**Remote-controlled robot dinosaur: product brief**

**Who and why**
- For children from six, bought by parents from our own online shop.
- A robot-styled tyrannosaur that moves across the floor, roars, and lights its eyes and mouth.
- Parents judge it on unpacking day. Breakage in the post and toys dead after a week cause most returns.

**Goals**
- Moves forward and back at 0.15 to 0.3 m/s; steering isn't needed.
- Runs on hard floors and short-pile rugs.
- The child can pose head, mouth and arms, and they stay put while it moves.
- Answers our existing 2.4 GHz handset, which is a separate project.

**Targets and limits**
- 60,000 a year.
- Leaves the factory fully assembled, in a carton 480 x 240 x 150 mm inside.
- At most 600 g with cells.
- Supply of 4.5 V from AA cells; rechargeable ones must work too.
- Doesn't tip on a 10° slope, whichever way it faces.
- Takes 100 N pressed down on its back.
- Still runs after a 0.9 m fall, with its cells in place.
- No damage if a child blocks it while it runs, or pushes it along.

**Safety**
- ASTM F963: a 70 N pull for ten seconds on any projecting part; no sharp points or edges.
- Cells reachable only with a tool, and whatever locks them in can't get lost.

**Returns**
- Our repair desk opens and closes it with one screwdriver, without glue.

**Cost**
- At most US$9 ex works without handset and cells.

**Maker**
- A contract toy factory with moulding, blow moulding, rotational moulding, die casting, sewing, spraying, pad printing and electronics assembly, and regional suppliers of motors, stampings, springs, turned parts, fasteners, rubber goods and packaging.

**Design reasoning**

**What the brief asks in numbers**

Lengths run rearward as x, outward from the middle plane as w, and up from the floor as z.

- Weight: I plan for 500 g, or 4.9 N. Three AA cells are 81 g of that.
- Drive: a rug that drags with 15 % of the weight needs 0.74 N, or 11 mN·m on wheels of 15 mm radius.
- Press on the back: at worst the two rear wheels take all 100 N, 50 N each.
- Pull: 70 N on tail, toes, heels, arms, jaw and head.

**Rolling, not walking**

| Choice | Taken | Rejected, and why |
|---|---|---|
| Movement | Wheels hidden by fixed legs | Walking: the feet's inner edges lie 22 mm off the middle. With the weight at about 80 mm height, each step needs a 15° lean, plus moving hips that must hold the pull test |
| Poses | By hand, held by O-rings | A motor and gears at each joint: they don't fit the US$9 aim |
| Cells | In the base, centred at z 13.7 | In the torso, some 65 mm higher: raises the centre of mass by 81 x 65 / 500 = 11 mm |
| Tail | Three free joints, 15° each way | A rigid curved tail: at that curve its tip lies 92 mm off the middle, and with 63 mm on the other side it needs 155 mm of a 150 mm carton |
| Body | Half shells with screws | Blow-moulded body: no inner bosses for board and speaker |

The head overhangs the front wheels. At an estimated 80 g, some 40 mm ahead of them, it gives 3,200 g·mm. The cells alone give 81 x 51.5 = 4,170 g·mm the other way. The front idlers therefore stand far forward, 87.5 mm ahead of the drive axle.

**Getting from 6,500 rpm to a walking dinosaur's pace**

The speed band means 95 to 191 rpm on 30 mm wheels, so a reduction of 34 to 68. Even for 34, two equal stages with 10-tooth pinions need a 58-tooth gear on the axle. At module 0.5 its radius is 14.8 mm and the wheel's is 15, which leaves no room for a housing under it. Three stages, 3.7 x 3.6 x 3.6 = 48, keep every gear small. That gives 135 rpm and 0.21 m/s at 4.5 V, and about 105 rpm and 0.165 m/s at 3.6 V.

The 130-size motor turns at 8,000 rpm free and draws 1 A stalled, which is about 5.4 mN·m. At 6,500 rpm it gives 1 mN·m, or 48 at the axle before losses. I rate the axle at 17, which allows for losing nearly two thirds and still exceeds the 11 needed.

Stalled, the motor would put 260 mN·m into the last gear before losses. A toothed clutch beside that gear slips at about 55. Its spring presses with 7.4 N at 4.5 mm radius; 45° flanks with friction of 0.2 raise the 33 mN·m to 50, and the spring tightens as the teeth climb. The last mesh then carries 55 / 9.25 = 6 N. The same clutch serves when a child holds the wheels or pushes the toy.

**An axle that survives being leaned on**

The gearbox is only 22.4 mm wide, while the wheels stand 34 mm out. Bearings in its walls would leave the tyre's middle up to 30 mm out: 50 N x 30 mm on a 3 mm rod is 570 MPa, and the axle bends. Each gearbox half therefore carries a sleeve to 0.6 mm from its wheel. The weakest section, the 2.5 mm groove for the clutch spring's clip, now sees 50 x 5.2 / 1.53 = 170 MPa.

**Feet that hold a 70 N pull**

Toes and heels are separate blocks, screwed from below to a ribbed chassis. Each has two screws one behind the other, so that a pull at the tip becomes a couple. Ribs 12 mm high run out beside the screws. I estimate 32 MPa for a toe and 19 MPa for a heel, still to be tested.

**Joints a child can pose**

- Arms: a 7 mm peg through the torso wall, which is 3 mm thick there, with an O-ring squeezed from 1.5 to 1.17 mm behind it. A lug 6 mm high in a slot stops the swing at 45° each way; a rib behind the wall makes the slot as deep as the lug.
- Jaw: two 5 mm pegs, each with an O-ring; it closes by 16°, between two stop lugs that lie opposite each other round each peg.
- Neck: a hollow collar with an O-ring, 20° each way. Its 9 mm bore passes the lamp leads.
- Tail: loose pegs with flat stops. The soft tip is moulded over a knuckle with three windows, so it is locked in and not just bonded.

**Materials and processes**

At 60,000 a year steel moulds pay for themselves.

| Pieces | Material | Process | What it asks of the shape |
|---|---|---|---|
| Torso, legs, head, jaw, tail, gearbox | ABS | Injection moulding | Split left and right; mostly 2 mm walls, 1.5° draft; bosses point at the seam |
| Chassis, door, toes, heels, arms, crown, wheels, mouth lining, throat, small covers | ABS | Injection moulding | Open to one side; side pins only where holes cross |
| Tooth rows | ABS | Moulded, sprayed silver | Blunt tips |
| Eyes, tongue | PC | Moulded, tinted | Hollow, so that a lamp lights them |
| Gears, clutch disc, collar, idlers | Acetal | Moulded | No gate on teeth or tread |
| Tyres, tail tip | TPE | Moulded | Tyre stretched over a ribbed rim |
| Axles | C10C steel | Cold headed | Steps and flange formed in blows |
| Cell contacts | 301 spring steel | Stamped, bent | Barbs hold them in slots |
| Clutch spring | 304 stainless | Coiled | Closed ends |
| Boards | FR4 | Etched, placed | Main board 40 x 30 mm, eye board 30 x 14 mm |

One ABS grade in a few colours serves nearly all shells, which helps the cost aim. So do a single motor and stock screws.

**Bought parts, leads and power**

Motor, 28 mm 8 ohm speaker, slide switch, lamps, plugs, O-rings, pins and 2.2 mm tapping screws are stock items.

Supply, motor and neck leads are 1.1 mm across; speaker, tongue and aerial leads are 0.8 mm. Slit posts hold the supply and lamp leads. Sockets on the main board have two, three and four poles, so no plug fits the wrong one.

A pushed toy turns its motor into a generator: 1 m/s would give about 17 V if the clutch held. A 5.6 V zener protects the board, MOSFETs block reversed cells, and a resettable fuse limits the current.

**Cells that stay put in a fall**

Sprung leaves hold the cells. Stops 0.5 mm from each cell's shoulder and foot take over in a fall, before the leaves bend for good. The door hooks behind a lip and closes with one captive screw.

**Building it and opening it again**

1. Build the gearbox with axle, motor and wheels, then fit contacts, switch, gearbox, idlers and nose to the chassis.
2. Fit arm, leg and board to the left torso half, and screw on the base.
3. Lay in the tail and the back plate, connect the plugs and close the right side, which carries the speaker.
4. Set the left head half on the neck, connect the lamps and close the head.
5. Add jaw caps, toes, heels, cells and door.

Repair goes in reverse: feet and head first, then the right side.

**Check against the brief**

| Target | Verdict |
|---|---|
| 0.15 to 0.3 m/s | Fresh alkaline cells: met by calculation, 0.21. Rechargeable ones: 0.165, a margin that voltage lost in cells and board may use up; to be tested, and if it does, the reduction must drop below 48 |
| Hard floors, short rugs | Hard floors met. Rugs to be tested: heels clear the floor by 1.6 mm nose and skirts by about 2.5, so deeper pile will drag; if short pile does too, all three must be raised |
| Poses hold | To be tested |
| Handset | 2.4 GHz receiver fitted; pairing to be tested |
| Carton | Met: about 423 x 210 x 126 mm with the tail straight, in 480 x 240 x 150 |
| Post, and life beyond a week | Not shown: the padding, 12 mm at each flank, is still to be designed and drop-tested; motor, gears and clutch need an endurance run |
| Roar, lit eyes and mouth | Speaker and three blue lamps fitted; loudness, and brightness at 3.6 V, to be tested |
| 600 g | Not shown: 500 g is a plan, and the pieces' weights have yet to be summed from the model |
| 4.5 V, rechargeable cells | 4.5 V met; rechargeable cells, at 3.6 V, to be tested |
| 10° slope | To be tested, sideways above all, since the idlers span only 19 mm. The centre of mass must lie 80 x tan 10° = 14 mm inside the lines that join the wheels; its place along x is to be worked out |
| 100 N on the back | Axle met at 170 MPa, as cold-headed C10C yields at about 300; sleeves, legs and shells to be tested |
| 0.9 m fall | To be tested |
| Wheels held or toy pushed | Clutch slips at about 55 mN·m; to be tested |
| 70 N pull | Missed at the neck's stop: a sideways pull at the snout presses its lug with 70 x 86 / 12 = 500 N, or 500 / 18.6 = 27 MPa in shear, so lug and head ribs must be enlarged. The rest to be tested, with a 70 N pull on ABS samples before release. Pulled with the tail swung, the rump reaches an estimated 35 MPa, which ABS bears for ten seconds but not for good. The rump and the torso's wall round the arm's peg, at 35 each, are the next likeliest to fail; toes, arm retainers, arm stops and jaw stops follow closely, since ABS yields at 40 MPa, in shear at about 0.58 x 40 = 23, and is crushed at 40. With 1.6 mm under its screw's head a retainer would reach about 26 in shear; its 2.4 mm give 26 x 1.6 / 2.4 = 17. An arm stop 2 mm high and 50° long would reach 26 in shear and 26 x 21.8 / 6.4 = 89 on its end face; at 6 mm and 80° these are 26 x 50 / 80 = 16 and 89 x 2 / 6 = 30, and its root bends at about 26 x 21.8 x 3 / 54 = 31. A single jaw stop on each side would reach 26 and 26 x 13.6 / 6.5 = 54; two share the load, at 13 and 27. The walls bear it by calculation: the torso keeps 189° round the arm's peg, on the side where the retainer presses with about 550 N, which gives 550 / 59 = 9 MPa in shear and an estimated 35 in bending. Each ear keeps 227° round the jaw's peg, which gives 354 / 82 = 4 MPa |
| No sharp points or edges | Teeth and claws are blunt; to be tested |
| Cells behind a tool, captive screw | Met: the door opens by a screw, which a 4 mm washer keeps in its 2.4 mm hole |
| One screwdriver, no glue | Met for opening and closing the body: every screw has the same cross recess. Not met for the gearbox, whose wheels are pressed on: they need a screwed fixing, or the desk a whole base as a spare, since motor and cells share one plug |
| US$9 | Not costed. One motor, hand-posed joints and one main plastic serve it; the many separate left and right moulds work against it. Parts and moulds must be priced before release |

design.py (build123d, millimetres) builds the pieces and their assembly, and ends with product, the parts list, where each made piece names the folder of its shop programs. Its other words: bodies: what moves as one, the first standing still; joins: how the copies of a body hold; joints: a tree, each at 0 in the pose drawn; stops: copies that meet at the end of a range; couples: gears, screws, belts and cables; rolls: how it runs on the floor; cables: drawn only; order: each copy with the way it comes from, and how far; show: about six seconds of the product at work; along: threaded on before the wire is fixed; yearly: how many are made in a year; spec: the ratings, loads, sizes and flows of such a product; drives: what moves each axis. Part 1 of 4:

FILE: design.py
"""Remote-controlled robot tyrannosaur. The nose points to -x; w is a distance from the middle plane toward the toy's left (-y)."""

import functools
import math
from itertools import accumulate

from build123d import *


WALL = 2  # shells
DRAFT, PIN_DRAFT = 1.5, 0.7  # degrees: outer walls; bosses, ribs and cores
SHUT_OFF = 3.5  # degrees: the edges of notches, along which steel shuts on steel
GAP = 0.2  # between mouldings that lie against each other
THIN = 1.6  # inner mouldings
FAR = 70  # beyond every shell

# ST2.2 tapping screws and their bosses
SCREW_D, PILOT_D, CLEAR_D = 2.2, 1.8, 2.4
BOSS_D, WELL_D, TUBE_D = 4.6, 4.8, 7.8
SPIGOT, SEAT_W = 1, 3.5
PEG_D, PEG_L, PEG_BOSS_D = 2.2, 3, 4.3
TAB_W, TAB_T, TAB_GAP = 6, 1.6, 2
STOP_PLAY = 0.3  # room to either side of the stop lugs in their slots
KEY_L, KEY_FLAT = 1.2, 0.5  # the flatted end of a hinge's peg, which carries its cap round so that the screw stays tight
RING_CORD, RING_SQUEEZED = 1.5, 1.17  # O-rings that give the posed joints their friction
POWER_WIRE, SIGNAL_WIRE = 1.1, 0.8  # 26 and 30 AWG
CLIP_D, CLIP_DEEP = 3.8, 3.8  # slit posts that hold the leads

# Torso, from the neck to the rump: belly x, z; back x, z; w; fullness; sweep
TORSO = [(-73, 163, -51, 163, 11, 2, 0), (-74, 151, -50, 151, 12, 2, 0), (-77, 140, -46, 142, 15.5, 2, 0), (-79, 127, -38, 133, 19, 2, 0), (-80, 112, -30, 124, 22.5, 2.1, 0),
         (-79, 97, -22, 116, 26, 2.2, 0), (-74, 78, -14, 110, 29, 2.3, 0), (-65, 57, -4, 105, 30.5, 2.4, 0), (-46.5, 41.5, 6, 103, 32, 2.5, 0), (-22, 29, 18, 102, 33, 2.6, 0),
         (12, 42, 35, 102, 33, 2.7, 0), (47, 51, 55, 101, 31, 2.7, 0), (87, 59, 76, 100, 27.5, 2.7, -0.04)]
RUMP = [(74, 63, 69, 97.5, 22.5, 2.4, 0), (87, 64, 85, 100, 23, 2.4, 0), (100, 67, 100, 101.5, 21, 2.3, -0.03)]
# Chest plates, which overlap downward: from and to where they lie along the torso, in per cent; how far they stand out there; the line of their rear edge
CHEST = [((10, 23), (0.6, 1.2), [(-76, 146), (-69, 130), (-61, 110), (-58, 100)]), ((23, 36), (0.5, 2.1), [(-64, 122), (-55, 96), (-50, 80)]),
         ((35.5, 44.3), (0.5, 2.1), [(-52, 95), (-52, 82), (-43.5, 82), (-39, 62)]), ((44, 52), (0.6, 2), [(-44, 78), (-42, 68.5), (-31.5, 68), (-23, 54)])]
NAPE_FINS = [[(-48, 139, 1), (-34, 135, 1.5), (-37, 126, 1)], [(-37, 129, 1), (-23, 124, 1.5), (-26, 115, 1)]]
RUMP_FIN = [(70, 97, 1), (89, 109.5, 2), (96, 107, 2), (97, 97, 1)]
SHOULDER = (-43, 106)
FAIRING_R, FAIRING_W, FAIRING_T = 13, 34, 3  # T: its wall under the arm
BACK_PLATE = [(-13, 118), (-8, 94), (52, 83), (76, 88), (61, 108)]
BACK_FIN = [(0, 108, 2.2, 1.8), (20, 111.5, 2.2, 1.7), (40, 114.5, 2.2, 1.6)]
BACK_RIDGE = [(-4, 100, 106, 9, 7), (15, 98, 104, 11, 9), (40, 97, 103.3, 11, 9), (61, 97, 102, 8, 6)]
BACK_TABS = [(4, 86), (48, 78)]
TORSO_SCREWS = [(-55.3, 153), (-53, 128), (-69, 108), (-46, 50), (-19, 104), (59, 63.5), (87, 82)]
TORSO_PLAY = 0.2  # its ten spigots and pegs lie up to 170 apart
NECK_PEG = (-67.8, 153)  # with the screw behind it, it closes the neck to a tube
BELLY_OPENING = [(-4, 20, 1), (50, 20, 1), (50, 48, 1), (-4, 48, 8)]  # for the gearbox and the leads; its round corner leaves no notch in the flank
BELLY_TRIM = (10, 31, 53.3, 20)  # x from, x to, z, w: ends the wall bluntly where it runs flat into that opening
LEG_SCREWS, LEG_SEAT_W = [(-13, 66), (12, 82.5), (33, 62)], 42
NECK_X, NECK_R, NECK_BORE_R, NECK_TURN = -62, 9, 4.5, 20
NECK_Z, NECK_BEARING = 162, 3  # the head's bulkhead
NECK_RING, NECK_FLANGE, NECK_LUG = 16, (11, 3.2), (14, 3.2)  # flange: radius, thick; lug: reach, half width
BOARD_AT, BOARD_W, BOARD = (6, 67), 12, (40, 30, 1.6)
BOARD_HOLES, AERIAL_PAD = [(16.5, -11.5), (-16.5, 11.5)], (-17.5, 1.6)
BOARD_REST_D = 3.2  # posts under its other two corners
SOCKETS = [(-6, -10.5, 4), (15.5, -3.5, 2), (7, 11, 3)]  # base, speaker, lamps: u, v, poles; no plug fits another's socket
POLE_PITCH, POLE_ROW, SOCKET_H, PLUG_TOP, SOCKET_TAIL, POLE_HOLE = 2, 0.55, 6, 8, 3.4, 0.75  # JST PH
NECK_CLIPS, NECK_CLIP_W = [((-27, 87), 150), ((-56, 113), 115), ((-62.5, 143), 90)], 3  # keep the lamps' lead off the seam: place, the slit's angle
SPEAKER_AT, SPEAKER_W, SPEAKER_EARS, SPEAKER_EAR_R = (-46, 74), 10, (25, 205), 17  # in the right half

ARM_W, ARM_PEG_D, ARM_SWING = FAIRING_W + 0.05, 7, 45
ARM_STOP, ARM_STOP_H, ARM_STOP_AT = (7.8, 3.2, 80), 6, 45  # the lug's radius, width and length in degrees; its height; its angle
ARM_PEG_END = FAIRING_W - FAIRING_T - RING_SQUEEZED - KEY_L
RETAINER_D, RETAINER_H = 11.5, KEY_L + 2.4  # 2.4 under the screw's head, which pulls there at 70 N on the hand
ARM_RAISED, RIGHT_ARM_DOWN = 8, 40
HUB = [(10, 0), (9.9, 3), (9.2, 3.6), (8.2, 3.6), (8, 6.4), (7.4, 7), (6.9, 7), (6.7, 9.2), (5.9, 10), (1.7, 10), (1.4, 9.3), (0, 9.3)]
UPPER_ARM = [(-48, 106.5, 1), (-41, 103, 1), (-56.3, 82.7, 1), (-64, 91.5, 1)]
ARM_LEDGE, ARM_LEDGE_H = [(-49.5, 108.5, 1), (-47, 105.5, 1), (-61.5, 92, 1), (-64, 94.5, 1)], 3
# Forearm: x, z, the corner's radius, the radius of its edge there: crisp at the wrist and below, crowned along the back
FOREARM = [(-56, 80.7, 1.5, 1.5), (-80, 92, 0.6, 1), (-93.5, 114.5, 0.6, 1), (-86, 118.3, 0, 5), (-74, 116, 0, 5.5), (-62.5, 102, 0, 4.5)]
FOREARM_H = 11
PALM, PALM_H = [(-88, 112, 1), (-94.5, 114.8, 0.8), (-100, 108), (-99.3, 97.3, 1), (-92, 99), (-86.5, 98.8, 1), (-81, 102, 1)], 5
# Claws, from the knuckle to the tip: x, z of the front edge; x, z of the rear edge; thickness; fullness; sweep
FINGERS = [[(-95.4, 114.3, -92, 107, 5.2, 2.4, -0.12), (-102, 109, -94, 103, 6.2, 2.3, 0), (-106.2, 101.5, -98, 98, 5.4, 2.2, 0), (-107.9, 94.5, -102.3, 93.2, 4, 2.1, 0), (-108, 90.3, -105, 90, 2.4, 2, 0)],
           [(-91.5, 113, -85, 107, 8, 3, 0), (-98.5, 107.5, -85.2, 101.5, 9.2, 2.9, 0), (-98.2, 98.5, -87.3, 97.5, 9, 2.7, 0), (-95.2, 91, -87.5, 91.5, 7.9, 2.6, 0), (-92, 85.3, -88.2, 86, 6.4, 2.5, 0)]]
FINGER_LIFT = [(96, 0), (93, 3), (83, 4.6)]  # the rear claw curves outward: z, and how far its inner face stands off there
ARM_POCKETS = [([(-88.2, 102), (-88, 105), (-90.4, 109), (-95.8, 105.8), (-95.6, 98), (-90, 98)], 5.5), ([(-50.5, 100.9), (-48.3, 99), (-57.6, 86), (-62.5, 89)], 4.4)]

# Legs
HIP = [(-27, 72), (-22, 89), (-4, 97.5), (21, 94.5), (44, 82), (57, 61), (45, 39), (0, 37.5), (-19, 50)]
HIP_CROWN = (1, 73)
LEG_DISCS, LEG_DISC_H = [(HIP_CROWN, 26), ((20, 42), 11)], 0.3  # barely raised, on hip and skirt: middle, across
HIP_ROWS = [(0, 104), (26, 101), (41, 97), (49, 91), (54, 79), (57.3, 55), (58.7, 28), (59, 8)]  # w, size of the outline in per cent
CLEAR = 2.5  # skirts and claws above the floor
# Skirt: z; x of the front seam; front corner x, w; widest w; rear corner x, w; x of the rear seam
SKIRT = [(CLEAR, -32, -26.5, 56, 64, 49, 60, 57), (16, -31.7, -25.5, 55, 62, 48.5, 58.5, 56.5), (28, -29, -20, 54, 60, 45, 56, 55), (42, -14, -5, 54, 59, 42, 54.5, 53), (56, 2, 9, 54, 58, 40, 54, 50), (70, 10, 16, 48, 50, 36, 46, 42)]
SKIRT_FLAT = 55.8  # a flat at the rear seam for the mould's gate
FRONT_HEM = 19  # between the feet the skirts end over the chassis's nose
FLOOR_Z, FLOOR_T = 3, 1.8  # the chassis's floor
RIB_T, RIB_TOP, RIB_PAIR = 1.1, 17, 3.9  # its ribs; two run into each foot and heel, so far from the screws
RIB_COVE, WALL_COVE = 0.5, 0.8  # radii at the roots of its ribs, and where the inner mouldings' walls meet
MUDGUARD = (16.5, 33, 45, 152)  # in each leg, over the tyre: radius, w of its free edge, from and to which angle
CUP_Z = 7.2  # top of the cups in which its screws sit
SKIRT_SCREWS, SKIRT_PILOT = [(-16, 49), (38, 50)], 8.3  # x, w
FOOT_W, CLAW_PITCH = 39.5, 15
# Claws: x, top, half the thickness at the floor and at the top
SIDE_CLAW = [(-73, 12, 2.3, 1.7), (-68, 19, 2.3, 1.7), (-62, 23, 2.3, 1.7), (-52, 26.5, 2.3, 1.7), (-43, 28.3, 2.3, 1.7), (-38, 23, 2.3, 1.7), (-35, 24.5, 2.3, 1.7), (-26.5, 22.5, 2.3, 1.7)]
MIDDLE_CLAW = [(-77, 14, 2.3, 1.7), (-72, 22.5, 2.3, 1.6), (-62, 29, 2.3, 1.6), (-52, 32.5, 2.3, 1.6), (-44, 25, 2.3, 1.6)]
MIDDLE_TOE = [(-74.5, 14, 3.8, 3.2), (-69, 21, 6.3, 4.7), (-60, 26, 7.3, 5.5), (-50, 27.5, 7.8, 6), (-40, 23, 7.8, 6)]
INSTEP = [(-46, 19, 15.8, 15), (-42, 23.5, 15.8, 15), (-37, 21.5, 15.8, 15), (-32, 22, 15.8, 15), (-20, 20, 15.8, 15)]
TOE_SOLE = [(-80, 4), (-69.5, 3.5), (-66, 5.5), (-61, 6.7), (-52, 6), (-44, 5.2), (-18, 5.2)]
MIDDLE_SOLE = [(-80, 7.5), (-72, 7), (-66, 8.3), (-58, 5.5)]
SIDE_SOLE = [(-39, 5), (-34, 7.5), (-18, 7.5)]
TOE_SCREWS = [(-35, FOOT_W), (-51, FOOT_W)]
SILL_W = FOOT_W + RIB_PAIR  # the rib that runs from the toes to the heel
HEEL_W = 48.5
HEEL = [(45.5, 19.6, 11.5, 7.6), (53, 19.4, 11.5, 7.6), (60, 18.5, 11.2, 7.4), (66, 16.8, 10.5, 7), (71, 13.3, 9.4, 6.4), (74, 8.8, 7.8, 5.4)]
HEEL_SOLE = [(40, 1.6), (52, 1.6), (78, 5.8)]
HEEL_SCREWS = [(56.5, SILL_W + RIB_PAIR), (63.5, SILL_W + RIB_PAIR)]
NOSE = (-65.5, 13, 17.5)  # the chassis's nose: x of its front, half width, top

# Head: x; top; w, z of the upper edge; w, z of the crease over the lip; w, z of the lip; how far the section leans along x with w and with z
HEAD = [(-148, 177, 6.5, 176, 7.5, 169.5, 9, 163.5, 0.1, 0.2), (-140, 186, 8.5, 184, 11.5, 166.5, 13.5, 162, 0.06, 0.14), (-131, 188.5, 12, 186.5, 16.5, 164, 18.5, 158, 0, 0),
        (-120, 189.5, 14.5, 187.5, 19.7, 166.5, 21.7, 161.5, 0, 0), (-108, 191, 16.5, 188.5, 23.5, 168, 24.8, 160, 0, 0), (-93, 194, 18, 192, 27.7, 162, 28.5, 151.5, 0, 0),
        (-76, 195, 19, 192, 29, 160, 29.5, 150.5, 0, 0), (-62, 190, 17, 187, 28.8, 160, 29.3, 144, -0.1, -0.05), (-50, 180, 13, 177, 23, 160, 23.5, 140, -0.32, -0.15)]
HEAD_HEM = 149  # the lower edge behind the jaw's hinge
HEAD_FLAT, HEAD_GATE_X = 194.2, -80  # a flat under the crown, in which the mould's gate lies sunk
# Cheek plate, facet by facet: x; z of its top, of its face's upper and lower edge, and of its bottom; w of its face
CHEEK = [(-116, 164.6, 164, 162.8, 162.2, 24), (-111, 170, 167.8, 162.6, 161.3, 26.5), (-105.5, 173.2, 168, 161.3, 159.8, 28.5), (-98.5, 170.6, 168, 158.8, 155.6, 31),
         (-91, 171, 168.5, 154.2, 152, 32), (-77.5, 171.8, 169.8, 153.8, 151.6, 32.3), (-72, 161, 160, 158.5, 157.5, 31.5)]
CHEEK_BEVEL = 2.2
CROWN = [(-131.5, 188.6), (-130.5, 186.5), (-108, 187), (-110, 183), (-106.5, 174), (-98.5, 171.2), (-76.5, 172.4), (-70.4, 161), (-59, 160), (-52, 165), (-35, 166), (-35, 215), (-105, 215), (-126, 193)]
CROWN_RIBS = [[(-66.5, 177.5), (-30, 172), (-30, 177), (-65, 182)], [(-67.5, 166.5), (-53, 166.5), (-53, 168), (-69, 171.5)]]
CROWN_PANEL, CROWN_PANEL_W, CROWN_PANEL_DEEP = [(-125, 188), (-110, 188.3), (-107, 193), (-125, 193)], 10, 0.6  # sunk along the snout
HEAD_FINS = [[(-124, 189, 1), (-114, 199.5), (-101.5, 205, 3), (-101.5, 189, 1)], [(-98, 192, 1), (-89, 204.5), (-75.5, 211.5, 3), (-75.5, 192, 1)],
             [(-70, 192, 1), (-57, 196.5), (-43.5, 198.5, 3), (-48, 184, 1), (-60, 184, 1)], [(-56, 186, 1), (-46, 191), (-41, 184), (-44, 174, 1), (-53, 176, 1)]]
# Eye surround, corner by corner: x, z of its foot; x, z, w of its ridge; x, z, w of its rim round the eye
BROW = [(-109, 184, -107.5, 183, 22.8, -106, 183.2, 22), (-104, 191, -103, 189.5, 21.5, -101.5, 188.3, 21.5), (-95, 196.5, -95, 193.5, 22.5, -95, 190.3, 21.8), (-73, 196, -76.5, 193.5, 24.5, -87.5, 189.8, 23),
        (-68, 184, -73, 186, 26.5, -82.5, 186.2, 24.5), (-72, 173, -81, 180, 28, -87.5, 181.3, 25.3), (-97, 170, -97, 175, 27.3, -96, 178.5, 25), (-107, 174, -105.5, 179.5, 24.5, -102.5, 180.5, 23)]
BROW_POCKET = [(-93, 186), (-93, 193.5), (-76, 193.7), (-71.5, 185)]
EYE_AT, EYE_TILT, EYE_W = (-94.5, 184.7), 7, 16
EYE = [(-11.5, 0, 0.8), (-5, 5), (5, 5), (11.5, 0, 0.8), (5, -5), (-5, -5)]
EYE_FLANGE, EYE_HIGH = 1.4, 8.5
EYE_FLAT = 5.4  # to the two flats of its flange, in which the gate lies sunk
LAMP_BORE, EYE_LAMP_W, EYE_LAMP_BORE = 3.1, 11.5, 3.3
LEG_PITCH, LEG_JOG, LEG_HOLE = 2.54, 3, 0.9  # the eye lamps' leads are cranked, so that both stand on one board
EYE_BOARD_AT, EYE_BOARD, EYE_BOARD_HOLES = (-89, 182), (30, 14, 1.6), [(-10, 3.8), (11.8, -3.8)]  # on the head's middle plane
EYE_SOCKETS = [(-9.5, -3.6, 3), (-0.5, -3.6, 2)]  # from the neck, to the tongue
HEAD_SCREWS, CROWN_SCREWS, CROWN_SEAT_W = [(-135, 175), (-115, 180), (-64, 181)], [(-75, 178), (-62, 171)], 16
CROWN_FLOOR = 1.2  # under the heads of the crown's screws
JAW_HINGE, JAW_CLOSES = (-68.5, 149), 16
EAR_R, EAR_W, JAW_HUB_R, JAW_HUB_W, JAW_PEG_D = 10, (26.8, 30), 8.1, 26.5, 5
JAW_STOP, JAW_STOP_AT, JAW_RING_SEAT = (6.5, 2.4, 50), (280, 100), 1.8  # the lugs' radius, width and length in degrees; their angles; the ring's depth
# Jaw cap, a faceted oval that leans back: half of its outline, the other half lies opposite; heights, and the outline's size there in per cent
CAP, CAP_ROWS = [(-1.2, 10), (3, 9.6), (6.4, 7.2), (8.2, 3), (8, -2.4)], [(0, 100), (1.4, 99), (3, 84), (4.2, 52)]
CAP_LEAN, CAP_BAND = 45, 3.4  # a sunk band crosses it aslant: its angle, half its width
CAP_RAMP = [(9, 0.5), (6, 1.9), (3, 2.8)]  # along that band: from the middle, height
CAP_BOSS = (4.8, 3.4)  # six-sided: to its corners at the foot and at the top
CAP_W, CAP_SEAT, CAP_BOSS_H = EAR_W[1] + GAP, KEY_L + 1.2, 4.6

# Jaw, open: x; bottom; w, z of the lower edge; w, z of the crease; w, z of the lip; how far the section leans along x with w and with z
JAW = [(-134.5, 118.5, 5, 119.2, 9.5, 122, 10, 125, 0.1, -0.3), (-127, 113, 8, 114, 13.5, 121.5, 14, 125.5, 0.05, -0.12), (-117, 111, 9, 112, 18.3, 123, 18.7, 129, 0, 0),
       (-106, 114, 11, 115, 22.3, 127, 22.4, 137.5, 0, 0), (-93, 113.5, 14, 115, 26, 133, 25.4, 150, 0, 0), (-78, 113.5, 17, 115, 26.6, 137, 25.8, 156, 0, 0), (-62, 113.5, 17, 115, 26.6, 137, 25.8, 156, 0, 0)]
JAW_REAR = [(-90, 107), (-69.5, 141), (-71, 165), (-40, 165), (-40, 107)]
JAW_PANEL = [(-140, 120.4), (-132.5, 120.6), (-121.4, 122.2), (-108.5, 124), (-102, 130.3), (-100.5, 129.6), (-98, 131.3), (-93.5, 129.4), (-94.8, 127), (-92.2, 125.2), (-89.7, 127.2), (-85.3, 125),
             (-86.6, 122.8), (-78, 117.5), (-78, 100), (-140, 100)]  # the sunken underside
JAW_HUB_ROOM = 0.7  # round the hub in the head, so that the scar of its gate runs free
JAW_SCREW = (-94, 122)

# Upper teeth: the row in plan (x, w), and its edge from the side (x, z)
PALATE_Z, TOOTH_ROOT = 164.5, 2.6
UPPER_ROW = [(-146.5, 4.8), (-139, 9.3), (-129, 14.4), (-119, 17.4), (-108, 20), (-98, 21.3), (-85, 21.5)]
UPPER_EDGE = [(-150, 157.5), (-145, 157.5), (-143.5, 162), (-141.5, 154.5), (-140.5, 154.5), (-137.5, 158.5), (-136, 152.3), (-135, 152.3), (-131, 156.5), (-128, 151), (-126.5, 151), (-123, 159.5),
              (-118.5, 154), (-117.5, 154), (-114, 160), (-111, 155.7), (-110, 155.7), (-107, 159.5), (-104, 155), (-103, 155), (-99.5, 157.7), (-97.8, 156.3), (-96.7, 154.3), (-96.2, 151.5),
              (-96, 140), (-89, 140), (-88, 160)]
PALATE_TABS = [(-126, 171), (-102, 171)]
FRAME_X, FRAME_Z = (-96.1, -94.5), 140.5  # the upper row ends in an arch round the throat: front and rear, foot
FRAME_OPENING = (17.8, 155.5, 6)  # half its width, its top, the radius of its corners
THROAT_X, THROAT_Z, THROAT_SCREWS = -91.5, 137, [(-88, -9), (-88, 9)]
THROAT_RIDGES = (143.5, 147.5, 151.5)
THROAT_SPRUE = (THROAT_X + 0.6, 0)  # its stub stands free in a hole of the palate
# Lower teeth, on a floor that rises toward the throat: the row in plan (u, w), and its edge from the side (u, h)
MOUTH_AT, MOUTH_TILT = (-134, 122), 15
LOWER_ROW = [(2, 5), (8, 10.7), (17, 15.2), (27, 18.4), (36, 20.4)]
LOWER_EDGE = [(-2, 10.5), (4, 10.5), (4.8, 3.5), (6.8, 10), (7.8, 10), (11.3, 5.4), (14.3, 11), (15.3, 11), (17.5, 7), (20.3, 11.4), (21.3, 11.4), (24, 7.4), (27.5, 11.8), (28.5, 11.8), (30.5, 8.7), (33, 14), (38, 14)]
MOUTH_TABS = [(12, -5.6), (30, -6)]  # u, h
LINING, LINING_H, GUM_H = [(5.2, 3.4), (9.6, 7.9), (18, 12.1), (27.6, 14.9), (39, 17)], 4, (5.5, 9)  # its plan; its floor; its rim at the front and at the rear
# Tongue, an arched blade from its tip to its root: u; h of its edge and of its back; half its width
TONGUE = [(8.5, 12.9, 15.8, 3.4), (12, 13.2, 18.2, 6), (16.5, 13.9, 20, 7.8), (21, 13.8, 21.1, 8.8), (25.5, 11.3, 21.1, 9.2), (29.5, 7, 20, 9.4), (34, 3.9, 17.6, 9.5), (39, 3, 13.5, 9.2)]
TONGUE_LAMP, TONGUE_LAMP_H, TONGUE_SCREWS = 29.5, 5.5, [(33.6, -5.2), (33.6, 5.2)]

# Tail, each section drawn straight from its hinge: belly x, z; back x, z; w; fullness; sweep
TAIL_HINGE, TAIL_SWING = (95, 88), 15
TAIL_LINKS, TIP_X = (55, 43), 6.2
TAIL = [[(7.5, -19, 6.5, 13.5, 19.5, 2.3, 0.28), (27, -12, 27, 13.5, 16, 2.3, 0.1), (46, -6, 46, 13, 12.3, 2.2, 0), (54, -3.7, 54, 11.3, 9.8, 2.2, 0), (59, -1.6, 59, 9.2, 7.2, 2.2, -0.05)],
        [(-6, -6.8, -6, 16.4, 14.5, 2.4, 0), (20, -2.5, 20, 16.3, 11.5, 2.4, 0), (38, 0.5, 38, 15.7, 9, 2.3, 0), (47, 2, 47, 14.7, 7.3, 2.2, -0.05)],
        [(TIP_X, 1.5, TIP_X, 16.5, 7, 2.2, 0), (26, 3.7, 26, 15.8, 5.5, 2.1, 0.1), (52, 5, 52, 12.3, 3.6, 2, 0), (79, 3.5, 79, 7.5, 2, 2, 0)]]
TAIL_FINS = [[(13, 12, 1), (28, 20.5, 2), (34, 19, 2), (34, 12, 1)], [(17, 14.2, 1), (34, 22, 1), (37, 14.2, 1)], [(21, 13.5, 1), (33, 17.5, 1), (37, 12.5, 1)]]
TAIL_JOINTS = [(-4.5, 12.5, 6, 2.7), (4.8, 6.8, 5, 3.5), (8.4, 3.5, 5, 3)]  # the knuckle's middle and half its height; where the shell before it ends; half its web
TAIL_SHOULDER = (16, 6)  # the root's stop: w, half the height
TAIL_PEG_D, TAIL_PEG_L, TAIL_PLAY, TAIL_KNUCKLE = 4, 1.9, 0.3, 0.5  # the knuckle's radius is so much more than half its web
# The middle section's two lips reach over and under the root's end, and turn on its pegs
LIP = [(-5.2, 0), (-5, 1.6), (-3.9, 3.7), (-2, 5.2), (9, 12.5)]  # in plan: x, w
LIP_PEG_D, LIP_PEG_L, LIP_SEAT = 5, 2.6, 3.2  # and the wall under each peg
TAIL_SCREWS, TAIL_PEG = [[(45, 3.7)], [(15, 6.5), (33, 7.2)]], (21, 1.5)
TAIL_RIBS = (-6.5, 1.5, 6.5)  # behind the root's web
# The last knuckle's blade, over which the soft tip is moulded: x, half its height, half its thickness; and its windows: x from, x to, half the height
BLADE = [(TIP_X + 3, 3.5, 3), (41, 2, 1.2)]
BLADE_WINDOWS, KNUCKLE_POCKET = [(10, 15, 1.4), (18, 23, 1.2), (26, 31, 1)], (-1.6, 5, 1.5, 1.2)  # the pocket in each side of its web: x from, x to, half the height, w of its floor

# Wheel drive, 48 to 1
MODULE, SHIFT, BACKLASH, CENTRE_PLAY = 0.5, 0.35, 0.04, 0.04
PINION_Z, WHEEL_Z, OUTPUT_Z = 10, 36, 37
WHEEL_D, RIM_D, RIM_FLANGE, WHEEL_W = 30, 24, 1.2, (34, 42)
AXLE_AT, AXLE_D = (33, WHEEL_D / 2), 3
PIN_D, PIN_L, IDLER_AXLE_L = 2, 16, 17
AXLE_CHAMFER, KNURL_FIT = 0.3, 0.03  # a hub's bore is so much under its plain seat; the knurl stands 0.2 over it
RUNNING = 0.12  # play of a running bore
WHEEL_SEAT_D, DISC_SEAT_D, SEAT_CONE = 2.5, 3.5, 0.4  # stepped, so that no bore passes a knurl that it doesn't clear
FLANGE = (6, 1.2)  # on the axle, the clutch disc's stop: across, thick
CIRCLIP = (2.5, 6, 0.4)  # GB 896 E-clip, behind the spring's collar: groove, across, thick
SLEEVE = (7.2, 33.4, 4.2, 4.5)  # carries the axle out to each wheel: across, w of its end, its relief bore, its bearing's length
TYRE_FIT, RIM_RIBS = 0.5, 12  # the tyre is stretched over a ribbed rim
STAGE_ANGLES = (90, 140, 180)  # from the axle to the second gear, on to the first, on to the motor
GEAR_FACE, COMPOUND_L, OUTPUT_FACE, PINION_FACE = 2.5, 6.6, 3, 5
FIRST_GEAR_W, SECOND_GEAR_W, OUTPUT_W = -4, -0.8, 3
DOG, DOGS = (3, 6, 0.7), 6  # clutch teeth: from, to, high
SPRING_WIRE, SPRING_D, SPRING_FITTED, SPRING_FREE, SPRING_COILS = 0.5, 4.4, 6.6, 10.5, 5
COLLAR_L, CLUTCH_L = 3, 4.6
CASE_W = (13.6, -8.8)  # the outer faces of the left and the right half
CASE = [(21.2, 3.2, 4), (44.8, 3.2, 4), (44.8, 14, 1), (49.5, 17, 2.2), (49.5, 26, 2.2), (43.5, 46.2, 2.2), (-0.6, 46.2, 4), (-0.6, 22.9, 3), (21.2, 22.9, 0.6)]
CASE_SCREWS, CASE_JOINT_W = [(39, 41), (4.6, 34.3), (44.8, 21.5)], 9.5
CASE_LUGS, CASE_LUG_Z, CASE_LUG_T = [(AXLE_AT[0] + u, w) for w in (29.3, -29.3) for u in (-6.2, 6.2)], 12, 3
IDLER_AT, IDLER_D, IDLER_W, IDLER_WIDE = (-54.5, 6), 12, 4.6, 5
NOSE_SCREWS, NOSE_RIB = [(-41, -5.5), (-41, 5.5)], (9.6, 14)  # the ribs that carry the nose: w, top
BASE_CLIPS = [((1.5, -24), 90), ((-8.5, 22), -10)]  # grip the two supply leads on the cell bay's roof: x, y, the slit's angle

# Cell bay for three IEC R6 (AA) cells, 14.5 across at most and 49.2 to 50.5 long
CELL_D, CELL_L, CELL_X, CELL_Z = 14.3, 50.3, (-17.7, -3, 11.7), 13.7
CELL_PITCH = CELL_X[1] - CELL_X[0]
CELL_PIP, CELL_WAYS = 1.2, (1, -1, 1)  # the plus pole's height; 1: it points to the left
CELL_STOP, CELL_FLOAT = (9.2, 17.2), 0.5  # stops at each cell's shoulder and foot, which save the leaves in a fall: wide, z of the lower end; room to the cell
BAY_TOP, DOOR_Z, DOOR_SLIDE = 21.2, 4.6, 2.5
DOOR_W, DOOR_SCREW, DOOR_TABS = (29.6, -31.6), (CELL_X[1], -33.6), (-14, 6)
DOOR_SCREW_L, DOOR_NECK = 13, (1.5, 8)  # a captive screw; its plain neck: across, long
KEEPER = (4, 0.5, 1.45)  # the washer that grips that neck behind the thread: across, thick, bore
DOOR_THREAD_Z = DOOR_Z + DOOR_NECK[1] - GAP  # undone, the screw drops 5.7 until the washer lies on the door, and its tip is 0.5 below this
STRIP, CONTACT_WIDE, CONTACT_Z, TAG, TAG_HOLE = 0.25, 11, (8.7, 21.1), (2.6, 26), 1.1
BARB = (0.3, 17, 18.5)  # on both edges of a contact: high, from, to
LEAF_WIDE, LEAF_ROOT, LEAF_L, LEAF_BEND, LEAF_FOLD = 5, 7.7, 7.6, 1, 173
LEAF_FREE = 165  # a leaf is formed to this fold, and a cell closes it to LEAF_FOLD: 1.2 at its tip, 4 N
LEAF_REACH = STRIP + LEAF_BEND + (LEAF_BEND + STRIP) * math.cos(math.radians(180 - LEAF_FOLD)) + LEAF_L * math.sin(math.radians(LEAF_FOLD))
LEAF_PRESS = 0.2  # the leaves lie as the cells press them, straight and reaching so far into the poles
BAY_W = CELL_L / 2 + LEAF_REACH - LEAF_PRESS
SWITCH_AT, SWITCH_EARS, SWITCH_TRAVEL = (2, -49, 10.6), 7.5, 3

# Bought units
MOTOR_D, MOTOR_FLATS, MOTOR_L, MOTOR_CAP, MOTOR_TABS, MOTOR_SHAFT, MOTOR_SHAFT_L, MOTOR_BOSS, MOTOR_BOSS_H = 20.1, 15.1, 25, 5, 3, 2, 9.4, 6.1, 1.6
MOTOR_TAIL, MOTOR_LONG = (10, 2), 38  # the rear bearing's boss: across, high; the shaft from end to end
MOTOR_POLE = MOTOR_D * 0.33
SPEAKER_D, SPEAKER_H, SPEAKER_RIM, SPEAKER_RIM_H, SPEAKER_TRAY, SPEAKER_FLOOR, SPEAKER_CUP, SPEAKER_VENT = 28, 5, 2, 0.6, 2.6, 22, 13.5, 2.2


# ---------------------------------------------------------------- sculpted bodies

SIDE = Plane.XZ  # u along x, v along z, height toward the left
LOW = (Align.CENTER, Align.CENTER, Align.MIN)


def slope(degrees):
    return math.tan(math.radians(degrees))


def curve(loop, closed=False):
    """A smooth line inside a polygon of (point, r): r rounds that corner tightly, 0 as widely as it can."""
    poles = []
    for k, (p, r) in enumerate(loop):
        legs = [loop[k - 1][0] - p, loop[(k + 1) % len(loop)][0] - p]
        before, after = (p + leg * min(2 * r / leg.length, 0.45) for leg in legs)
        poles += [before, p, after] if r else [p]
    if closed:
        poles = [(poles[0] + poles[-1]) / 2, *poles, (poles[0] + poles[-1]) / 2]
    return Edge.make_bspline(poles, [0, 0, *range(len(poles) - 1), len(poles) - 2, len(poles) - 2], 2)


def facing(loop):
    return sum(((a[0] - loop[0][0]).cross(b[0] - loop[0][0]) for a, b in zip(loop, loop[1:])), Vector()).normalized()


def inward(loop, closed):
    """For each corner of a flat polygon, the move that takes its sides in by 1."""
    normal, points = facing(loop), [p for p, _ in loop]
    sides = [normal.cross((b - a).normalized()) for a, b in zip(points, points[1:] + points[:1])]
    moves = [(a + b) / max(1 + a.dot(b), 0.05) for a, b in zip(sides[-1:] + sides, sides)]
    if not closed:
        chord = (points[-1] - points[0]).normalized()
        moves[0], moves[-1] = chord / chord.dot(sides[0]), chord / chord.dot(sides[-2])
    return moves


def ring(outline, height, inset=0.0, at=SIDE):
    """An outline of (u, v) or (u, v, r) at that height, drawn in by inset."""
    loop = [(at.from_local_coords((p[0], p[1], height)), p[2] if len(p) > 2 else 0) for p in outline]
    return [(p + move * inset, r) for (p, r), move in zip(loop, inward(loop, True))]


def sewn(faces):
    solid = Solid(Shell(faces))
    return solid if solid.volume > 0 else Solid(solid.wrapped.Reversed())


def sheet(edges):
    return Face.make_surface_from_curves(*edges) if len(edges) == 2 else Shell.make_loft([Wire([e]) for e in edges]).face()


def stack(*bands):
    """A solid through closed loops: smooth within a band, creased between bands, flat at both ends."""
    bands = [[curve(loop, True) for loop in band] for band in bands]
    return sewn([*map(sheet, bands), Face(Wire([bands[0][0]])), Face(Wire([bands[-1][-1]]))])


def slab(outline, base, top, edge=0.0, wall=0.0, draft=DRAFT, at=SIDE):
    """An outline raised from base to top, with draft and a rounded edge. With wall: the room inside it."""
    way = math.copysign(1, top - base)
    top, edge = top - way * wall, max(edge - wall, 0.4) if edge else 0
    level = lambda down, more: ring(outline, top - way * down, wall + (abs(top - base) - down) * slope(draft) + more, at)
    side = [ring(outline, base, wall, at), level(edge, 0)]
    return stack(side, [side[1], level(0.3 * edge, 0.3 * edge), level(0, edge)]) if edge else stack(side)


def through(rows):
    """A row as a function of 0 to 1, on curves that pass through the given rows and never overshoot them."""
    steps = [math.dist(a, b) for a, b in zip(rows, rows[1:])]
    rates = [[(v - u) / h for u, v in zip(a, b)] for a, b, h in zip(rows, rows[1:], steps)]
    slopes = [rates[0], *([2 * p * q / (p + q) if p * q > 0 else 0 for p, q in zip(a, b)] for a, b in zip(rates, rates[1:])), rates[-1]]
    starts = [0, *accumulate(steps)]

    def row(share):
        k = sum(start <= share * starts[-1] for start in starts[1:-1])
        t, h = (share * starts[-1] - starts[k]) / steps[k], steps[k]
        return [(1 + 2 * t) * (1 - t) ** 2 * a + t * (1 - t) ** 2 * h * p + t * t * (3 - 2 * t) * b + t * t * (t - 1) * h * q
                for a, b, p, q in zip(rows[k], rows[k + 1], slopes[k], slopes[k + 1])]
    return row


def stations(count, first=0.0, last=1.0):
    """Where a loft takes its sections: evenly, and closer at both ends, which keeps them from rippling."""
    fine = [0, 0.25, 0.5]
    return [first + (last - first) * s / count for s in (*fine, *range(1, count), *(count - s for s in fine[::-1]))]


def hull(rows, section, wall=0.0, ends=(0, 0), count=20):
    """A body lofted through arches, section(*row), and shut across their feet. wall moves its skin in (below 0: out).
    ends: the radius of each end's edge, or None where the room inside runs out through that end."""
    row, tiny = through(rows), 0.002

    def cut_at(share):
        loop, a, b = (section(*row(share + d)) for d in (0, -tiny, tiny))
        normal = facing(loop)
        rises = [abs((q[0] - p[0]).dot(normal)) for p, q in zip(a, b)]
        runs = [(q[0] - p[0]) / rise for p, q, rise in zip(a, b, rises)]
        moved = [(p + move * wall * math.hypot(1, 1.8 * math.tanh(run.dot(move.normalized()) / 1.8)), r) for (p, r), move, run in zip(loop, inward(loop, False), runs)]
        return moved, runs, sum(rises) / len(rises) / (2 * tiny)

    edges = [max(radius - wall, 0.4) if radius else 0 for radius in ends]
    past = [bool(wall) * 1 if radius is None else radius - wall - edge for radius, edge in zip(ends, edges)]
    span = -past[0] / cut_at(0)[2], 1 + past[1] / cut_at(1)[2]
    bands = [[cut_at(share)[0] for share in stations(count, *span)]]
    for share, way, edge in zip(span, (-1, 1), edges):
        if edge:
            last, runs, _ = cut_at(share)
            ahead = [[(p + run * way * edge * f, r) for (p, r), run in zip(last, runs)] for f in (0.7, 1)]
            nose = [[(p + ((loop[0][0] + loop[-1][0]) / 2 - p).normalized() * edge * f, r) for p, r in loop] for loop, f in zip(ahead, (0.3, 1))]
            bands = [[*nose[::-1], last], *bands] if way < 0 else [*bands, [last, *nose]]
    skins = [sheet([curve(loop) for loop in band]) for band in bands]
    rails = [[min(skin.edges(), key=lambda e: min((e @ 0 - band[a][side][0]).length + (e @ 1 - band[b][side][0]).length for a, b in ((0, -1), (-1, 0)))) for side in (0, -1)]
             for skin, band in zip(skins, bands)]
    mouths = [bands[0][0], bands[-1][-1]]
    chords = [Edge.make_line(loop[0][0], loop[-1][0]) for loop in mouths]
    if all(abs(loop[side][0].Y) < 1e-6 for loop in mouths for side in (0, -1)):
        floor = [Face(Wire([*chords, *sum(rails, [])]))]
    else:
        floor = [sheet([Edge(e.wrapped.Oriented(pair[0].wrapped.Orientation())) for e in pair]) for pair in rails]
    return sewn([*skins, *floor, *(Face(Wire([curve(loop), chord])) for loop, chord in zip(mouths, chords))])


def oval(x0, z0, x1, z1, w, full, sweep=0.0):
    """Half an oval from the belly (x0, z0) round the left side to the back (x1, z1). full: 2 an ellipse, more is squarer. sweep: how far its plane leans along x with w."""
    middle, half = Vector(x0 + x1, 0, z0 + z1) / 2, Vector(x1 - x0, 0, z1 - z0) / 2
    first, second = (f ** (2 / full) for f in (slope(15), math.sqrt(3) - 1))
    lean = w * first * slope(2 * DRAFT) / half.length
    quarter = [(1, 0), (1 - lean, first), (second, second), (first, 1)]
    return [(middle + half * t + Vector(sweep, -1, 0) * w * s, 0) for t, s in [*((-t, s) for t, s in quarter), *quarter[::-1]]]


def arch(x, z0, z1, half, top, lean=0.0):
    """An arch across x, from z0 up to z1: half its width at the foot and at the top."""
    corners = [(-half, z0, 0), (-top, z1 - 0.3 * top, 0.5 * top), (0, z1 + 0.1 * top, 0), (top, z1 - 0.3 * top, 0.5 * top), (half, z0, 0)]
    return [(Vector(x + lean * (z - z0), y, z), r) for y, z, r in corners]


def turned(profile, at=SIDE, centre=(0, 0)):
    """A round body from (radius, height) points, standing on that plane."""
    origin = at.from_local_coords((*centre, 0))
    return Solid.revolve(Face(Wire.make_polygon([origin + at.y_dir * r + at.z_dir * h for r, h in profile])), 360, Axis(origin, at.z_dir))


def post(centre, d, base, top, draft=PIN_DRAFT, at=SIDE):
    """A round post or pin, d across at base; it grows toward top by the draft (below 0: it shrinks)."""
    return turned([(0, base), (d / 2, base), (d / 2 + abs(top - base) * slope(draft), top), (0, top)], at, centre)


def block(outline, base, top, draft=PIN_DRAFT, at=SIDE):
    """A sharp-cornered outline at base; it grows toward top by the draft (below 0: it shrinks)."""
    loops = [[p for p, _ in ring(outline, h, -abs(h - base) * slope(draft), at)] for h in (base, top)]
    sides = [[loops[0][k - 1], loops[0][k], loops[1][k], loops[1][k - 1]] for k in range(len(outline))]
    return sewn([Face(Wire.make_polygon(points)) for points in (*loops, *sides)])


def upright(outline, base, top, draft=PIN_DRAFT):
    return block(outline, base, top, draft, Plane.XY)


def barrel(centre, d, base, ridge, top):
    """A disc that is widest at the ridge, where the mould parts."""
    return turned([(0, base), *((d / 2 - abs(h - ridge) * slope(DRAFT), h) for h in (base, ridge, top)), (0, top)], SIDE, centre)


def box(u0, u1, v0, v1):
    return [(u0, v0), (u1, v0), (u1, v1), (u0, v1)]


def both(half):
    """A whole outline from its half on one side of v = 0."""
    return [*half, *((p[0], -p[1], *p[2:]) for p in half[::-1] if p[1])]


def polar(centre, r, degrees):
    return centre[0] + r * math.cos(math.radians(degrees)), centre[1] + r * math.sin(math.radians(degrees))


def circle(centre, r):
    """The polygon inside which curve() draws a circle."""
    return [polar(centre, r / math.cos(math.pi / 12), 30 * k) for k in range(12)]


def right(shape):
    return shape.mirror(Plane.XZ)


# ---------------------------------------------------------------- bosses, pegs and stops

def depth(room, at):
    """How far the room inside a shell reaches to the left at (x, z)."""
    return max(-point.Y for point, _ in room.find_intersection_points(Axis((at[0], 0, at[1]), (0, -1, 0))))


def pilot(at, base, length, plane=SIDE, shank=1):
    """The cored hole for a tapping screw, with its lead-in."""
    way = math.copysign(1, length)
    return turned([(0, base - way * shank), (SCREW_D / 2, base - way * shank), (SCREW_D / 2, base), (PILOT_D / 2, base + way * 0.3), (PILOT_D / 2 - abs(length) * slope(0.6), base + length), (0, base + length)], plane, at)


def well(at, face, seat, far, d=WELL_D, plane=SIDE):
    """A well from seat out to far, and the screw's hole through its floor to face."""
    way = math.copysign(1, far - seat)
    return turned([(0, face - way * 2), (CLEAR_D / 2, face - way * 2), (CLEAR_D / 2, seat), (d / 2, seat), (d / 2 + abs(far - seat) * slope(PIN_DRAFT), far), (0, far)], plane, at)


def closing(room, left, screws, pegs=(), play=0.0):
    """What joins two half shells: what stands in the room, what stands out past the seam, and the holes.
    The screws go in through wells of the right half. A peg is (x, z, gap); a tab of another piece hangs on it in the gap. play: more room in the sockets of long shells."""
    inside, beyond, holes = [], [], []
    for at in screws:
        if left:
            inside += [post(at, BOSS_D, 0, FAR)]
            beyond += [post(at, BOSS_D, 0, -SPIGOT, -3)]
            holes += [pilot(at, -SPIGOT, min(depth(room, at) + SPIGOT - 0.5, 17))]
        else:
            inside += [post(at, TUBE_D, 0, FAR)]
            holes += [post(at, BOSS_D + 0.25 + play, -1, SPIGOT, -3), well(at, SPIGOT, SEAT_W, FAR)]
    for *at, gap in pegs:
        inside += [post(at, PEG_BOSS_D + play * (not left), gap / 2, FAR, 0.55)]
        if left:
            end, r = -gap / 2 - PEG_L, PEG_D / 2 - (gap + PEG_L) * slope(PIN_DRAFT)
            beyond += [turned([(0, gap / 2), (PEG_D / 2, gap / 2), (r, end + 0.3), (r - 0.3, end), (0, end)], SIDE, at)]
        else:
            holes += [post(at, PEG_D + 0.1 + play, -1, gap / 2 + PEG_L + 1, 0)]
    return inside, beyond, holes


def clip_slit(at, angle, top, way, plane=SIDE):
    """The slit in a post's end that grips leads; way: toward the post's foot."""
    ends = [polar(at, r * CLIP_D, angle) for r in (-1, 1)]
    outline = [polar(end, side * POWER_WIRE / 2, angle + 90) for end, side in zip((*ends, *ends[::-1]), (-1, -1, 1, 1))]
    return block(outline, top + way * CLIP_DEEP, top - way, PIN_DRAFT, plane)


def tab(at, root):
    """A flat tab on the middle plane, from the height root to its eye at (x, z)."""
    return upright(box(at[0] - TAB_W / 2, at[0] + TAB_W / 2, -TAB_T / 2, TAB_T / 2), at[1] + math.copysign(TAB_W / 2, at[1] - root), root)


def eye(at, reach=2):
    return post(at, PEG_D + 0.1, -reach, 2, 0)


def sector(centre, r, wide, first, last, base, top, draft):
    """Part of a flat ring, from one angle to the other; it widens toward top by the draft (below 0: it narrows)."""
    corners = [SIDE.from_local_coords((*polar(centre, r + way * (wide / 2 + abs(h - base) * slope(draft)), first), h)) for way, h in ((-1, base), (1, base), (1, top), (-1, top))]
    return Solid.revolve(Face(Wire.make_polygon(corners)), last - first, Axis(SIDE.from_local_coords((*centre, 0)), SIDE.z_dir))


def stop_lug(centre, r, wide, span, at, base, top):
    return sector(centre, r, wide, at - span / 2, at + span / 2, base, top, -PIN_DRAFT)


def stop_slot(centre, r, wide, span, first, last, base, top):
    """The slot in which a stop lug runs from one angle to the other."""
    return sector(centre, r, wide + 2 * STOP_PLAY, first - span / 2 - 0.3, last + span / 2 + 0.3, base, top, PIN_DRAFT)


def past_flat(centre, r, base, top, at=SIDE):
    """What lies beyond the flat that is above a round of radius r."""
    return block(box(centre[0] - r, centre[0] + r, centre[1] + r - KEY_FLAT, centre[1] + r + 1), base, top, 0, at)


def key_socket(d):
    """The seat for a peg's flatted end, from z = 0."""
    return post((0, 0), d + 0.1, -1, KEY_L, 0, Plane.XY).cut(past_flat((0, 0), d / 2 + 0.05, -2, 2, Plane.XY))


# ---------------------------------------------------------------- torso and arms

@functools.cache
def torso_body(wall=0.0):
    return hull(TORSO, oval, wall, count=24)


def chest_plate(span, proud, rear):
    def section(*row):
        loop = oval(*row[:-1])
        return [(p - move * row[-1], r) for (p, r), move in zip(loop, inward(loop, False))]
    rows = [(*through(TORSO)((span[0] + (span[1] - span[0]) * t) / 100), proud[0] + (proud[1] - proud[0]) * t ** 0.7) for t in (0, 0.25, 0.5, 0.75, 1)]
    return hull(rows, section, ends=(1.5, proud[1] + 1), count=12) & block([(-100, 150), *rear, (rear[-1][0], 20), (-100, 20)], -1, 40, -DRAFT)


def forearm(wall=0.0):
    """A plate whose edge is rounded by another radius at each corner; with wall, the room inside it."""
    base, top = ARM_W - 0.5 * bool(wall), ARM_W + FOREARM_H - wall
    foot, edges = ring([corner[:3] for corner in FOREARM], base, wall), [max(corner[3] - wall, 0.4) for corner in FOREARM]

    def level(down, more):
        rises = [top - base - down * edge for edge in edges]
        return [(p + move * (rise * slope(2 * DRAFT) + more * edge) + SIDE.z_dir * rise, r) for (p, r), move, edge, rise in zip(foot, inward(foot, True), edges, rises)]
    return stack([foot, level(1, 0)], [level(1, 0), level(0.3, 0.3), level(0, 1)])


def fairing(wall=0.0):
    return slab(circle(SHOULDER, FAIRING_R + 1), 8, FAIRING_W, 2.5, wall, 3)


@functools.cache
def torso_skin():
    with BuildPart() as skin:
        add(torso_body())
        add(hull(RUMP, oval, ends=(0, 1), count=6))
        for plate in CHEST:
            add(chest_plate(*plate))
        add(fairing())
        add([slab(fin, 0, 2.2, 1.5) for fin in (*NAPE_FINS, RUMP_FIN)])
        add(turned([(0, NECK_Z), (14, NECK_Z - 0.5), (14, NECK_Z + 5), (0, NECK_Z + 5)], Plane.XY, (NECK_X, 0)), mode=Mode.SUBTRACT)
    return skin.part


@functools.cache
def torso_room():
    return torso_body(WALL).fuse(hull(RUMP, oval, WALL, (0, 1), 6), fairing(WALL))


def neck_collar():
    """Half of the hollow collar that the head turns on, with the groove of its friction ring and the stop lug."""
    groove, top, (r, flange) = NECK_Z + NECK_BEARING / 2, NECK_Z + NECK_BEARING + GAP, NECK_FLANGE
    profile = [(0, NECK_Z - 1), (NECK_R, NECK_Z - 1), (NECK_R, groove - 1), (NECK_RING / 2, groove - 1), (NECK_RING / 2, groove + 1), (NECK_R, groove + 1),
               (NECK_R, top), (r, top + 0.1), (r, top + flange), (0, top + flange + 0.2)]
    lug = block(box(NECK_X - NECK_LUG[0], NECK_X - NECK_R, top + 0.2, top + flange - 0.1), 0, NECK_LUG[1], 0)
    return (turned(profile, Plane.XY, (NECK_X, 0)) & block(box(-100, 0, 150, 180), 0, FAR, 0)).fuse(lug)

def torso_half(left):
    room = torso_room()
    inside, beyond, holes = closing(room, left, TORSO_SCREWS, [(*NECK_PEG, 0), *((*at, TAB_GAP) for at in BACK_TABS)], TORSO_PLAY)
    shelves, socket = tail_socket(TAIL_HINGE, 0)
    if left:
        posts = [(BOARD_AT[0] - u, BOARD_AT[1] + v) for u, v in BOARD_HOLES]
        inside += [post(at, BOSS_D, BOARD_W, FAR) for at in posts]
        inside += [post((2 * BOARD_AT[0] - x, z), BOARD_REST_D, BOARD_W, FAR) for x, z in posts]
        inside += [post(at, CLIP_D, NECK_CLIP_W, FAR, 0.55) for at, _ in NECK_CLIPS]
        holes += [pilot(at, BOARD_W, depth(room, at) - BOARD_W - 1) for at in posts]
        holes += [clip_slit(at, angle, NECK_CLIP_W, 1) for at, angle in NECK_CLIPS]
    else:
        ears, rim = [polar(SPEAKER_AT, SPEAKER_EAR_R, a) for a in SPEAKER_EARS], SPEAKER_W - SPEAKER_RIM_H - 0.5
        bore, opening = SPEAKER_D / 2 + 0.1, SPEAKER_D / 2 - SPEAKER_RIM + 0.6
        inside += [turned([(bore + 0.05, rim), (bore + 1.2, rim), (bore + 2, FAR), (opening - 0.8, FAR), (opening, SPEAKER_W), (bore, SPEAKER_W)], SIDE, SPEAKER_AT)]
        inside += [post(at, BOSS_D, rim, FAR) for at in ears]
        holes += [pilot(at, rim, min(depth(room, at) - rim - 0.5, 16)) for at in ears]
        for k in (-2, -1, 0, 1, 2):  # sound slots
            half = math.sqrt((opening - 2) ** 2 - (4 * k) ** 2) - 1
            holes += [block(box(SPEAKER_AT[0] - half, SPEAKER_AT[0] + half, SPEAKER_AT[1] + 4 * k - 0.8, SPEAKER_AT[1] + 4 * k + 0.8), SPEAKER_W + 1, 40)]
    inside += [turned([(0, NECK_Z - 2.3), (12, NECK_Z - 3), (12, NECK_Z), (0, NECK_Z)], Plane.XY, (NECK_X, 0))]
    # a thicker wall under the arm, and a rib on it that makes the stop's slot as deep as the lug
    inside += [post(SHOULDER, 2 * FAIRING_R, FAIRING_W - FAIRING_T, FAIRING_W)]
    inside += [sector(SHOULDER, *ARM_STOP[:2], 0, 360, FAIRING_W - ARM_STOP_H, FAIRING_W - 1, PIN_DRAFT)]
    stop = ARM_STOP_AT + ARM_RAISED  # the stop lug in the middle of the swing
    with BuildPart() as half:
        add(torso_skin())
        add([post(at, TUBE_D, LEG_SEAT_W, 20, 1) for at in LEG_SCREWS])
        add(room.cut(*inside, *shelves), mode=Mode.SUBTRACT)
        add([neck_collar(), *beyond])
        add(block(BACK_PLATE, -1, 40, 1), mode=Mode.SUBTRACT)
        add(stack([ring(BELLY_OPENING, w, -(w + 1) * slope(1)) for w in (-1, 40)]), mode=Mode.SUBTRACT)
        add(block(box(*BELLY_TRIM[:2], 20, BELLY_TRIM[2]), -1, BELLY_TRIM[3], -1), mode=Mode.SUBTRACT)
        add([*holes, *socket], mode=Mode.SUBTRACT)
        add([well(at, LEG_SEAT_W, LEG_SEAT_W - WALL, 15) for at in LEG_SCREWS], mode=Mode.SUBTRACT)
        add(post((NECK_X, 0), 2 * NECK_BORE_R, NECK_Z - 4, NECK_Z + 8, 0, Plane.XY), mode=Mode.SUBTRACT)
        add([post(SHOULDER, ARM_PEG_D + 0.3, 28, 40, 0), stop_slot(SHOULDER, *ARM_STOP, stop - ARM_SWING, stop + ARM_SWING, FAIRING_W - ARM_STOP_H - 1, 40)], mode=Mode.SUBTRACT)
    return half.part


def make_torso_left():
    return torso_half(True)


def make_torso_right():
    return right(torso_half(False))


def make_back_plate():
    outline = [(p.X, p.Z) for p, _ in ring(BACK_PLATE, 0, GAP)]
    with BuildPart() as half:
        add(torso_body())
        add(hull(BACK_RIDGE, arch, count=6) & block(box(-20, 80, 90, 120), 0, FAR, 0))
        add(torso_body(WALL), mode=Mode.SUBTRACT)
        add(block(outline, 0, 40, 0), mode=Mode.INTERSECT)
    with BuildPart() as plate:
        add([half.part, right(half.part)])
        add(claw(BACK_FIN, floor=96).cut(torso_body(WALL / 2), right(torso_body(WALL / 2))))
        add([tab(at, 102 - at[0] / 25) for at in BACK_TABS])
        add([eye(at) for at in BACK_TABS], mode=Mode.SUBTRACT)
    return plate.part


def make_speaker_clamp():
    with BuildPart() as clamp:
        with BuildSketch():
            Circle(SPEAKER_D / 2 + 1.2)
            SlotCenterToCenter(2 * SPEAKER_EAR_R, 5.6)
            Circle(SPEAKER_D / 2 - SPEAKER_RIM + 0.2, mode=Mode.SUBTRACT)
            with PolarLocations(SPEAKER_EAR_R, 2):
                Circle(CLEAR_D / 2, mode=Mode.SUBTRACT)
        extrude(amount=WALL, taper=2)
    return clamp.part


@functools.cache
def make_arm_left():
    r, end, (x, z) = ARM_PEG_D / 2, ARM_PEG_END, SHOULDER
    spokes = [block(box(x - u, x + u, z - v, z + v), ARM_W + 1, ARM_W + 8) for u, v in ((7, THIN / 2), (THIN / 2, 7))]  # tie the peg to the hub's rim
    front, rear = (Pos(0, -ARM_W, 0) * hull(rows, oval, ends=(0, 1), count=8) for rows in FINGERS)
    stand_off = [(-ARM_W - w, high) for high, w in FINGER_LIFT]
    lift = block([*stand_off, *((1 - ARM_W, stand_off[k][1]) for k in (-1, 0))], -2 * FAR, 0, 0, Plane.YZ)
    with BuildPart() as arm:
        add([forearm(), slab(PALM, ARM_W, ARM_W + PALM_H, 1.5)])
        add(slab(UPPER_ARM, ARM_W, ARM_W + 6.7, 0.6, draft=8))
        add(slab(ARM_LEDGE, ARM_W, ARM_W + ARM_LEDGE_H, 0.5, draft=3))
        add([front, rear - lift])
        add(turned([(0, ARM_W), *((r, ARM_W + h) for r, h in HUB)], SIDE, SHOULDER))
        add(forearm(WALL), mode=Mode.SUBTRACT)
        add([block(outline, ARM_W - 1, ARM_W + high, -DRAFT) for outline, high in ARM_POCKETS], mode=Mode.SUBTRACT)
        add(turned([(r, ARM_W - 1), (5.9, ARM_W - 1), (5.2, ARM_W + 7), (r + 0.2, ARM_W + 7), (r, ARM_W)], SIDE, SHOULDER).cut(*spokes), mode=Mode.SUBTRACT)
        add(turned([(0, ARM_W), (r + 0.05, ARM_W), (r, end + 0.3), (r - 0.3, end), (0, end)], SIDE, SHOULDER))
        add(stop_lug(SHOULDER, *ARM_STOP, ARM_STOP_AT, ARM_W, ARM_W - ARM_STOP_H))
        add([pilot(SHOULDER, end, 11), past_flat(SHOULDER, r, end - 1, end + KEY_L + 0.1)], mode=Mode.SUBTRACT)
    return arm.part


def make_arm_right():
    return right(make_arm_left())


def make_arm_retainer():
    with BuildPart() as retainer:
        add(post((0, 0), RETAINER_D, 0, RETAINER_H, -DRAFT, Plane.XY))
        add([key_socket(ARM_PEG_D), post((0, 0), CLEAR_D, 0, RETAINER_H, 0, Plane.XY)], mode=Mode.SUBTRACT)
    return retainer.part


# ---------------------------------------------------------------- legs

def hip_body(wall=0.0):
    def loop(w, share):
        outline = [(HIP_CROWN[0] + (x - HIP_CROWN[0]) * share / 100, HIP_CROWN[1] + (z - HIP_CROWN[1]) * share / 100) for x, z in HIP]
        return ring(outline, w - wall * (w / HIP_ROWS[-1][0]) ** 4, wall * min(share / 100, 1) ** 2)
    return stack([loop(*through(HIP_ROWS)(share)) for share in stations(32)])


def skirt_section(z, front, x1, w1, w2, x2, w3, rear):
    return [(Vector(x, -w, z), r) for x, w, r in ((front, 0, 0), (front + 1.5, 30, 0), (x1, w1, 3), ((x1 + x2) / 2 - 4, w2, 0), (x2, w3, 5), (rear - 1.5, 30, 0), (rear, 0, 0))]


@functools.cache
def skirt_body(wall=0.0):
    return hull(SKIRT, skirt_section, wall, (None, 0), 20)
